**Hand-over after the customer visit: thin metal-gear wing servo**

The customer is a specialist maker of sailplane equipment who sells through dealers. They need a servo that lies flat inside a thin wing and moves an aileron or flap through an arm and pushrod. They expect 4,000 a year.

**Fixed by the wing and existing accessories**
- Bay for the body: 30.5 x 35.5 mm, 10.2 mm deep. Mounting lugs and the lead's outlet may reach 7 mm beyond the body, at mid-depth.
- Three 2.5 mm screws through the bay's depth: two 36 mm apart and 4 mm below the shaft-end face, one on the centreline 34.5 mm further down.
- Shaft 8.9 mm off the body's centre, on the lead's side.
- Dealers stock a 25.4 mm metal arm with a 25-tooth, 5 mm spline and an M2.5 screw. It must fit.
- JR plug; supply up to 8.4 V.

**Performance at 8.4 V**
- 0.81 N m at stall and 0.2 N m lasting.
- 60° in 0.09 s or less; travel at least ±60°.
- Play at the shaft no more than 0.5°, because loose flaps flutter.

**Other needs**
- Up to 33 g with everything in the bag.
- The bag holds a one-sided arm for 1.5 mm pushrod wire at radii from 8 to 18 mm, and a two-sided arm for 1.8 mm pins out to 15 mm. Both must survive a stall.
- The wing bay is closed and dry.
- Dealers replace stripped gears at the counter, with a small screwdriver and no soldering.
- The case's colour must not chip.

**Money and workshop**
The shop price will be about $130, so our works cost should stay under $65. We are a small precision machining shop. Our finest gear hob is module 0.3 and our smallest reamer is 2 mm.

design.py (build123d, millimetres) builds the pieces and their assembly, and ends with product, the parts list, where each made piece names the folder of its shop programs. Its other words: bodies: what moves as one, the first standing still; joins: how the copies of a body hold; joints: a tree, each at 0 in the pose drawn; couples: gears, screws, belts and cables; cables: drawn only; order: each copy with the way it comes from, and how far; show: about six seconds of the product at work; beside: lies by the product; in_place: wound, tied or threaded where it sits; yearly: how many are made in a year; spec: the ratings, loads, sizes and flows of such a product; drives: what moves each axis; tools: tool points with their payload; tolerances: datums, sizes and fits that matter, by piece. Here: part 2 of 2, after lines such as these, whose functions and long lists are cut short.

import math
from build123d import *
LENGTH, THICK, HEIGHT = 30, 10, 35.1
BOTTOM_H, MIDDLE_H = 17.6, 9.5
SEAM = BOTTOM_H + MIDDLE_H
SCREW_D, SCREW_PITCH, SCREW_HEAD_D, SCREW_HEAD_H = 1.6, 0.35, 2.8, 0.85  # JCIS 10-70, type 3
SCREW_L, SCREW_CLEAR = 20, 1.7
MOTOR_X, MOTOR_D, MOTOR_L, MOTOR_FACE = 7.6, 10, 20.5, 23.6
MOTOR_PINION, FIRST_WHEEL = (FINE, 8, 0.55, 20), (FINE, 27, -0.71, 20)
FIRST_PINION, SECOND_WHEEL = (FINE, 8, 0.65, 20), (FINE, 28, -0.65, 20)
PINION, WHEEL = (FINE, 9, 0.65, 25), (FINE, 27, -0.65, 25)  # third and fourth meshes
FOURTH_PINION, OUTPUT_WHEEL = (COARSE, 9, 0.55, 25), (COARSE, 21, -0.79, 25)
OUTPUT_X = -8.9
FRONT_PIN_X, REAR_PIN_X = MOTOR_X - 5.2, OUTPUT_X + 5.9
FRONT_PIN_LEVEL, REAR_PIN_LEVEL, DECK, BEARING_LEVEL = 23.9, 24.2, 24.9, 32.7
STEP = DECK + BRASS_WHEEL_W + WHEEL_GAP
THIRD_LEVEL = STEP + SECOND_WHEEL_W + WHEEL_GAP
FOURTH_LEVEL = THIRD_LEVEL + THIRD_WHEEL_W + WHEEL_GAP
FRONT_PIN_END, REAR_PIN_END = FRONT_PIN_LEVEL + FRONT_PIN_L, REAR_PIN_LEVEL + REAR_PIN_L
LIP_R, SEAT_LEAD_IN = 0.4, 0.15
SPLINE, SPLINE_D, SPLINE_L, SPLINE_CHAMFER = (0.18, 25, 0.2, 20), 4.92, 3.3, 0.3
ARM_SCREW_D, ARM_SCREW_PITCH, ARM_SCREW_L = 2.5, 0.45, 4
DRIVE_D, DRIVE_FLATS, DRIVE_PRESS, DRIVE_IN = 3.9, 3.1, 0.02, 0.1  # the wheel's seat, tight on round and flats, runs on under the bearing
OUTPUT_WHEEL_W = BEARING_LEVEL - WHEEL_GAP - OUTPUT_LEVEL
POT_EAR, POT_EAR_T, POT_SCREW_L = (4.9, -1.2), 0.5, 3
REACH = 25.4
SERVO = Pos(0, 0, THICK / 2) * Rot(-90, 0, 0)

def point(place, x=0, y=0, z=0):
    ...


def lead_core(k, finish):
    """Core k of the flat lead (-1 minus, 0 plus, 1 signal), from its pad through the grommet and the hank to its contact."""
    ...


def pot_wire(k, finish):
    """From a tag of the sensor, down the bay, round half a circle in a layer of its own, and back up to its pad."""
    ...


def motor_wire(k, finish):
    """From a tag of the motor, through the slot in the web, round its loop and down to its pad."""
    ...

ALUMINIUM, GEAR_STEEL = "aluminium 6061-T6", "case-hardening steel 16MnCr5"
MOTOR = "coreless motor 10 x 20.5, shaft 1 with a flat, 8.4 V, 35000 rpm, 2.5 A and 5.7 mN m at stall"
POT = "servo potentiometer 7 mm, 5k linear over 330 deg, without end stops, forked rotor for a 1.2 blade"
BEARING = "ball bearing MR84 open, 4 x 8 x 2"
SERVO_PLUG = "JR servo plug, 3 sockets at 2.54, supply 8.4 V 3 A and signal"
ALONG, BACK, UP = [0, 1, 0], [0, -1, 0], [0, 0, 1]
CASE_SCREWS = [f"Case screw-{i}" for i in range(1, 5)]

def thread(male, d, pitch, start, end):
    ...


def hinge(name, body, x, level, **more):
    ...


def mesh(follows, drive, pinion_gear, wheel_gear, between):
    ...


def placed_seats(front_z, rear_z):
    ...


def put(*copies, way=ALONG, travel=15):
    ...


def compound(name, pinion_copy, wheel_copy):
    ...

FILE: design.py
product = {
    "name": "Thin metal-gear wing servo",
    "yearly": 4000,
    "pieces": {
        "Bottom case": {"folder": "bottom_case", "material": ALUMINIUM, "finish": "black anodised"},
        "Middle case": {"folder": "middle_case", "material": ALUMINIUM, "finish": "aluminium"},  # anodised clear
        "Top case": {"folder": "top_case", "material": ALUMINIUM, "finish": "black anodised"},
        "Motor pinion": {"folder": "motor_pinion", "material": GEAR_STEEL, "finish": "steel"},
        "First pinion": {"folder": "first_pinion", "material": GEAR_STEEL, "finish": "steel"},
        "Short pinion": {"folder": "short_pinion", "material": GEAR_STEEL, "finish": "steel"},
        "Brass wheel": {"folder": "brass_wheel", "material": "brass C360", "finish": "brass"},
        "Second wheel": {"folder": "second_wheel", "material": GEAR_STEEL, "finish": "steel"},
        "Third pinion": {"folder": "third_pinion", "material": GEAR_STEEL, "finish": "steel"},
        "Third wheel": {"folder": "third_wheel", "material": GEAR_STEEL, "finish": "steel"},
        "Fourth pinion": {"folder": "fourth_pinion", "material": GEAR_STEEL, "finish": "steel"},
        "Fourth wheel": {"folder": "fourth_wheel", "material": GEAR_STEEL, "finish": "steel"},
        "Output gear": {"folder": "output_gear", "material": GEAR_STEEL, "finish": "steel"},
        "Output shaft": {"folder": "output_shaft", "material": "stainless steel 420", "finish": "stainless steel"},
        "Bush": {"folder": "bush", "material": "phosphor bronze", "finish": "bronze"},
        "Board": {"folder": "board", "material": "FR4", "finish": "green"},
        "Insulating film": {"folder": "insulating_film", "material": "PET", "finish": "amber plastic"},
        "Foam pad": {"folder": "foam_pad", "material": "foam", "finish": "dark grey foam"},
        "Grommet": {"folder": "grommet", "material": "silicone", "finish": "black rubber"},
        "Side label": {"folder": "side_label", "material": "PET", "finish": "white plastic"},
        "Top label": {"folder": "top_label", "material": "PET", "finish": "black plastic"},
        "Single arm": {"folder": "single_arm", "material": "PA6-GF30", "finish": "black plastic"},
        "Double arm": {"folder": "double_arm", "material": "PA6-GF30", "finish": "black plastic"},
        "Motor can": {"bought": MOTOR, "material": "steel", "finish": "nickel", "grams": 7.6},
        "Motor cap": {"bought": MOTOR, "material": "PBT-GF30", "finish": "white plastic", "grams": 0.2},
        "Motor shaft": {"bought": MOTOR, "material": "stainless steel", "finish": "steel", "grams": 0.2},
        "Potentiometer": {"bought": POT, "material": "PBT-GF30", "finish": "black plastic", "grams": 0.35},
        "Potentiometer rotor": {"bought": POT, "material": "acetal (POM)", "finish": "white plastic", "grams": 0.03},
        "Bearing inner ring": {"bought": BEARING, "material": "bearing steel 100Cr6", "finish": "steel", "grams": 0.11},
        "Bearing outer ring": {"bought": BEARING, "material": "bearing steel 100Cr6", "finish": "steel", "grams": 0.26},
        "Front gear pin": {"bought": "hardened and ground pin 1.2 h6 x 8", "material": "bearing steel 100Cr6", "finish": "steel", "grams": 0.07},
        "Gear pin": {"bought": "hardened and ground pin 1.5 h6 x 10", "material": "bearing steel 100Cr6", "finish": "steel", "grams": 0.14},
        "Front shim": {"bought": "shim washer 1.25 x 2.1 x 0.2, of a set in steps of 0.025", "material": "spring steel", "finish": "steel", "grams": 0.004},
        "Shim": {"bought": "shim washer 1.55 x 2.4 x 0.2, of a set in steps of 0.025", "material": "spring steel", "finish": "steel", "grams": 0.004},
        "Case screw": {"bought": "precision pan-head screw M1.6 x 20, cross recess PH0, with locking patch", "material": "steel", "finish": "blackened steel", "grams": 0.3,
                       "threads": [thread(True, SCREW_D, SCREW_PITCH, [0, 0, 0], [0, 0, -SCREW_L])]},
        "Sensor screw": {"bought": "precision pan-head screw M1.6 x 3, cross recess PH0, with locking patch", "material": "steel", "finish": "blackened steel", "grams": 0.08,
                         "threads": [thread(True, SCREW_D, SCREW_PITCH, [0, 0, 0], [0, 0, -POT_SCREW_L])]},
        "Arm screw": {"bought": "pan-head screw M2.5 x 4, cross recess PH1, with locking patch", "material": "steel", "finish": "blackened steel", "grams": 0.33,
                      "threads": [thread(True, ARM_SCREW_D, ARM_SCREW_PITCH, [0, 0, 0], [0, 0, -ARM_SCREW_L])]},
        "Plug": {"bought": SERVO_PLUG, "material": "PA6", "finish": "black plastic", "grams": 0.2},
        "Plug contact": {"bought": SERVO_PLUG, "material": "phosphor bronze", "finish": "tin", "grams": 0.06},
        "Twist tie": {"bought": "twist tie 2.4 x 100, steel wire in PE", "material": "HDPE", "finish": "white plastic", "grams": 0.2},
    },
    "tolerances": {
        "Middle case": placed_seats(FRONT_PIN_LEVEL + SEAT_LEAD_IN - BOTTOM_H, REAR_PIN_LEVEL + SEAT_LEAD_IN - BOTTOM_H),
        "Top case": placed_seats(FRONT_PIN_END - SEAM, REAR_PIN_END - SEAM),
        "Output gear": {"features": [{"at": point(Pos((DRIVE_D - DRIVE_PRESS) / 2, 0, OUTPUT_WHEEL_W / 2)), "size": "H6"}]},  # round and flats, gauged after hardening
    },
    "bodies": {
        "case": ["Bottom case-1", "Middle case-1", "Top case-1"],
        "output": ["Output shaft-1", "Output gear-1", "Bearing inner ring-1", "Potentiometer rotor-1"],
        "fourth gear": ["Fourth pinion-1", "Fourth wheel-1"],
        "third gear": ["Third pinion-1", "Third wheel-1"],
        "second gear": ["Short pinion-1", "Second wheel-1"],
        "first gear": ["First pinion-1", "Brass wheel-1"],
        "rotor": ["Motor shaft-1", "Motor pinion-1"],
    },
    "joins": [
        ["Motor pinion-1", "Motor shaft-1", "glue"],  # the flat carries the torque; no force goes through the motor's bearings
        ["Brass wheel-1", "First pinion-1", "press"],  # in all four gears the stub teeth carry the torque
        ["Second wheel-1", "Short pinion-1", "press"],
        ["Third wheel-1", "Third pinion-1", "press"],
        ["Fourth wheel-1", "Fourth pinion-1", "press"],
        ["Output gear-1", "Output shaft-1", "press"],  # the two flats carry the torque
        ["Bearing inner ring-1", "Output shaft-1", "press"],
        ["Potentiometer rotor-1", "Output shaft-1", "press"],  # the fork grips the blade without play
        ["Front gear pin-1", "Middle case-1", "press"],
        ["Gear pin-1", "Middle case-1", "press"],
        ["Bush-1", "Middle case-1", "press"],
        ["Motor can-1", "Middle case-1", "glue"],
        ["Insulating film-1", "Bottom case-1", "glue"],  # film, pad and labels are self-adhesive
        ["Foam pad-1", "Middle case-1", "glue"],
        ["Side label-1", "Bottom case-1", "glue"],
        ["Top label-1", "Top case-1", "glue"],
    ],
    "joints": [
        hinge("output", "output", OUTPUT_X, BEARING_LEVEL, range=[-75, 75]),  # the controller's limits; by hand it turns all round, as wing servos do
        hinge("fourth gear", "fourth gear", REAR_PIN_X, FOURTH_LEVEL),
        hinge("third gear", "third gear", FRONT_PIN_X, THIRD_LEVEL),
        hinge("second gear", "second gear", REAR_PIN_X, STEP),
        hinge("first gear", "first gear", FRONT_PIN_X, DECK),
        hinge("rotor", "rotor", MOTOR_X, MOTOR_FACE),
    ],
    "couples": [
        mesh("fourth gear", "output", FOURTH_PINION, OUTPUT_WHEEL, ["Fourth pinion-1", "Output gear-1"]),
        mesh("third gear", "fourth gear", PINION, WHEEL, ["Third pinion-1", "Fourth wheel-1"]),
        mesh("second gear", "third gear", PINION, WHEEL, ["Short pinion-1", "Third wheel-1"]),
        mesh("first gear", "second gear", FIRST_PINION, SECOND_WHEEL, ["First pinion-1", "Second wheel-1"]),
        mesh("rotor", "first gear", MOTOR_PINION, FIRST_WHEEL, ["Motor pinion-1", "Brass wheel-1"]),
    ],
    # Stall: 8.4 V over 3.53 ohms (motor, bridge, lead) is 2.4 A and 5.4 mN m; x 248 x 0.62 gives 0.83 N m.
    # Running free on 0.22 A the motor makes 31,800 rpm; / 248 gives 128 rpm, or 60 degrees in 0.078 s.
    "drives": [{"joint": "output", "by": ["Motor can-1", "Motor shaft-1"], "rated": 0.2, "peak": 0.81, "speed": 768, "brake": False}],
    "tools": [{"on": "Output shaft-1", "at": point(SERVO, OUTPUT_X, -REACH, HEIGHT + SPLINE_L), "payload_kg": 0.8}],
    # Supply: 4.8 to 8.4 V from the receiver, 2.4 A at stall, by the red and brown 26 AWG cores to the board (J1).
    # Logic: 3.3 V, 10 mA, from the board's regulator U2; the orange core brings the pulse to the controller U1.
    # Motor: H-bridge Q1 to Q4 (5 A), by two 28 AWG wires from the pads M1; U1 reads a shunt and a thermistor to cut back on overload.
    # Sensor: 3.3 V across the potentiometer, its wiper to U1's 12-bit converter (0.08 degrees a count), by three wires from the pads RV1.
    # In the track's gap, opposite neutral, or with a broken wire, R10 pulls the wiper to 0 V, far outside the travel, and U1 leaves the bridge off.
    # There is no brake, fan or stop button: taking the supply away stops the motor. U1's firmware is not part of this design.
    "cables": [
        lead_core(-1, "#5a3530 plastic"), lead_core(0, "#c8281e plastic"), lead_core(1, "#e8821e plastic"),
        motor_wire(0, "red plastic"), motor_wire(1, "black plastic"),
        pot_wire(-1, "red plastic"), pot_wire(0, "yellow plastic"), pot_wire(1, "black plastic"),
    ],
    "order": [
        {"put": ["Middle case-1"]},
        put("Bush-1"),
        put("Potentiometer-1", "Potentiometer rotor-1", way=BACK),
        put("Sensor screw-1", way=BACK),
        {"group": "motor", "steps": [{"put": ["Motor can-1", "Motor cap-1", "Motor shaft-1"]}, put("Motor pinion-1", travel=5)]},
        put("@motor", way=BACK),
        put("Front gear pin-1", "Gear pin-1"),
        # Pins, bush and teeth are greased as they go in
        compound("first gear", "First pinion-1", "Brass wheel-1"), put("@first gear"),
        compound("second gear", "Short pinion-1", "Second wheel-1"), put("@second gear"),
        compound("third gear", "Third pinion-1", "Third wheel-1"), put("@third gear"),
        compound("fourth gear", "Fourth pinion-1", "Fourth wheel-1"), put("@fourth gear"),
        put("Front shim-1", "Shim-1"),
        {"group": "output", "steps": [{"put": ["Output shaft-1"]}, put("Bearing inner ring-1", "Bearing outer ring-1", way=BACK), put("Output gear-1", way=BACK)]},
        put("@output"),
        put("Top case-1"),
        put("Foam pad-1", way=BACK),
        # The board is soldered to motor, sensor and lead while it lies open. The bottom case then holds it and the grommet, and closes in one stroke
        {"group": "bottom", "steps": [{"put": ["Bottom case-1"]}, {"put": ["Insulating film-1"], "path": [[0, 0, 2], [0, 20, 0]]},
                                      put("Board-1", travel=20), put("Grommet-1", travel=10)]},
        put("@bottom", way=BACK, travel=20),
        put(*CASE_SCREWS, travel=25),
        put("Side label-1", way=[-1, 0, 0], travel=10),
        put("Top label-1", travel=10),
        put("Plug-1", "Plug contact-1", "Plug contact-2", "Plug contact-3", way=UP),
        {"put": ["Twist tie-1"], "in_place": "tied"},
        put("Double arm-1", way=[1, 0, 0]),
        put("Single arm-1"),
        put("Arm screw-1", way=UP),
    ],
    "beside": ["Single arm-1", "Double arm-1", "Arm screw-1"],
    "show": [
        {"move": {"output": 45}, "seconds": 1},
        {"move": {"output": -45}, "seconds": 1.2},
        {"move": {"output": 75}, "seconds": 1.4},
        {"move": {"output": -75}, "seconds": 1.6},
        {"move": {"output": 0}, "seconds": 1},
    ],
    "spec": {
        "grams": 29.3,
        "volts": 8.4,
        "loads": [{"joint": "output", "newton_metres": 0.81}],
    },
}
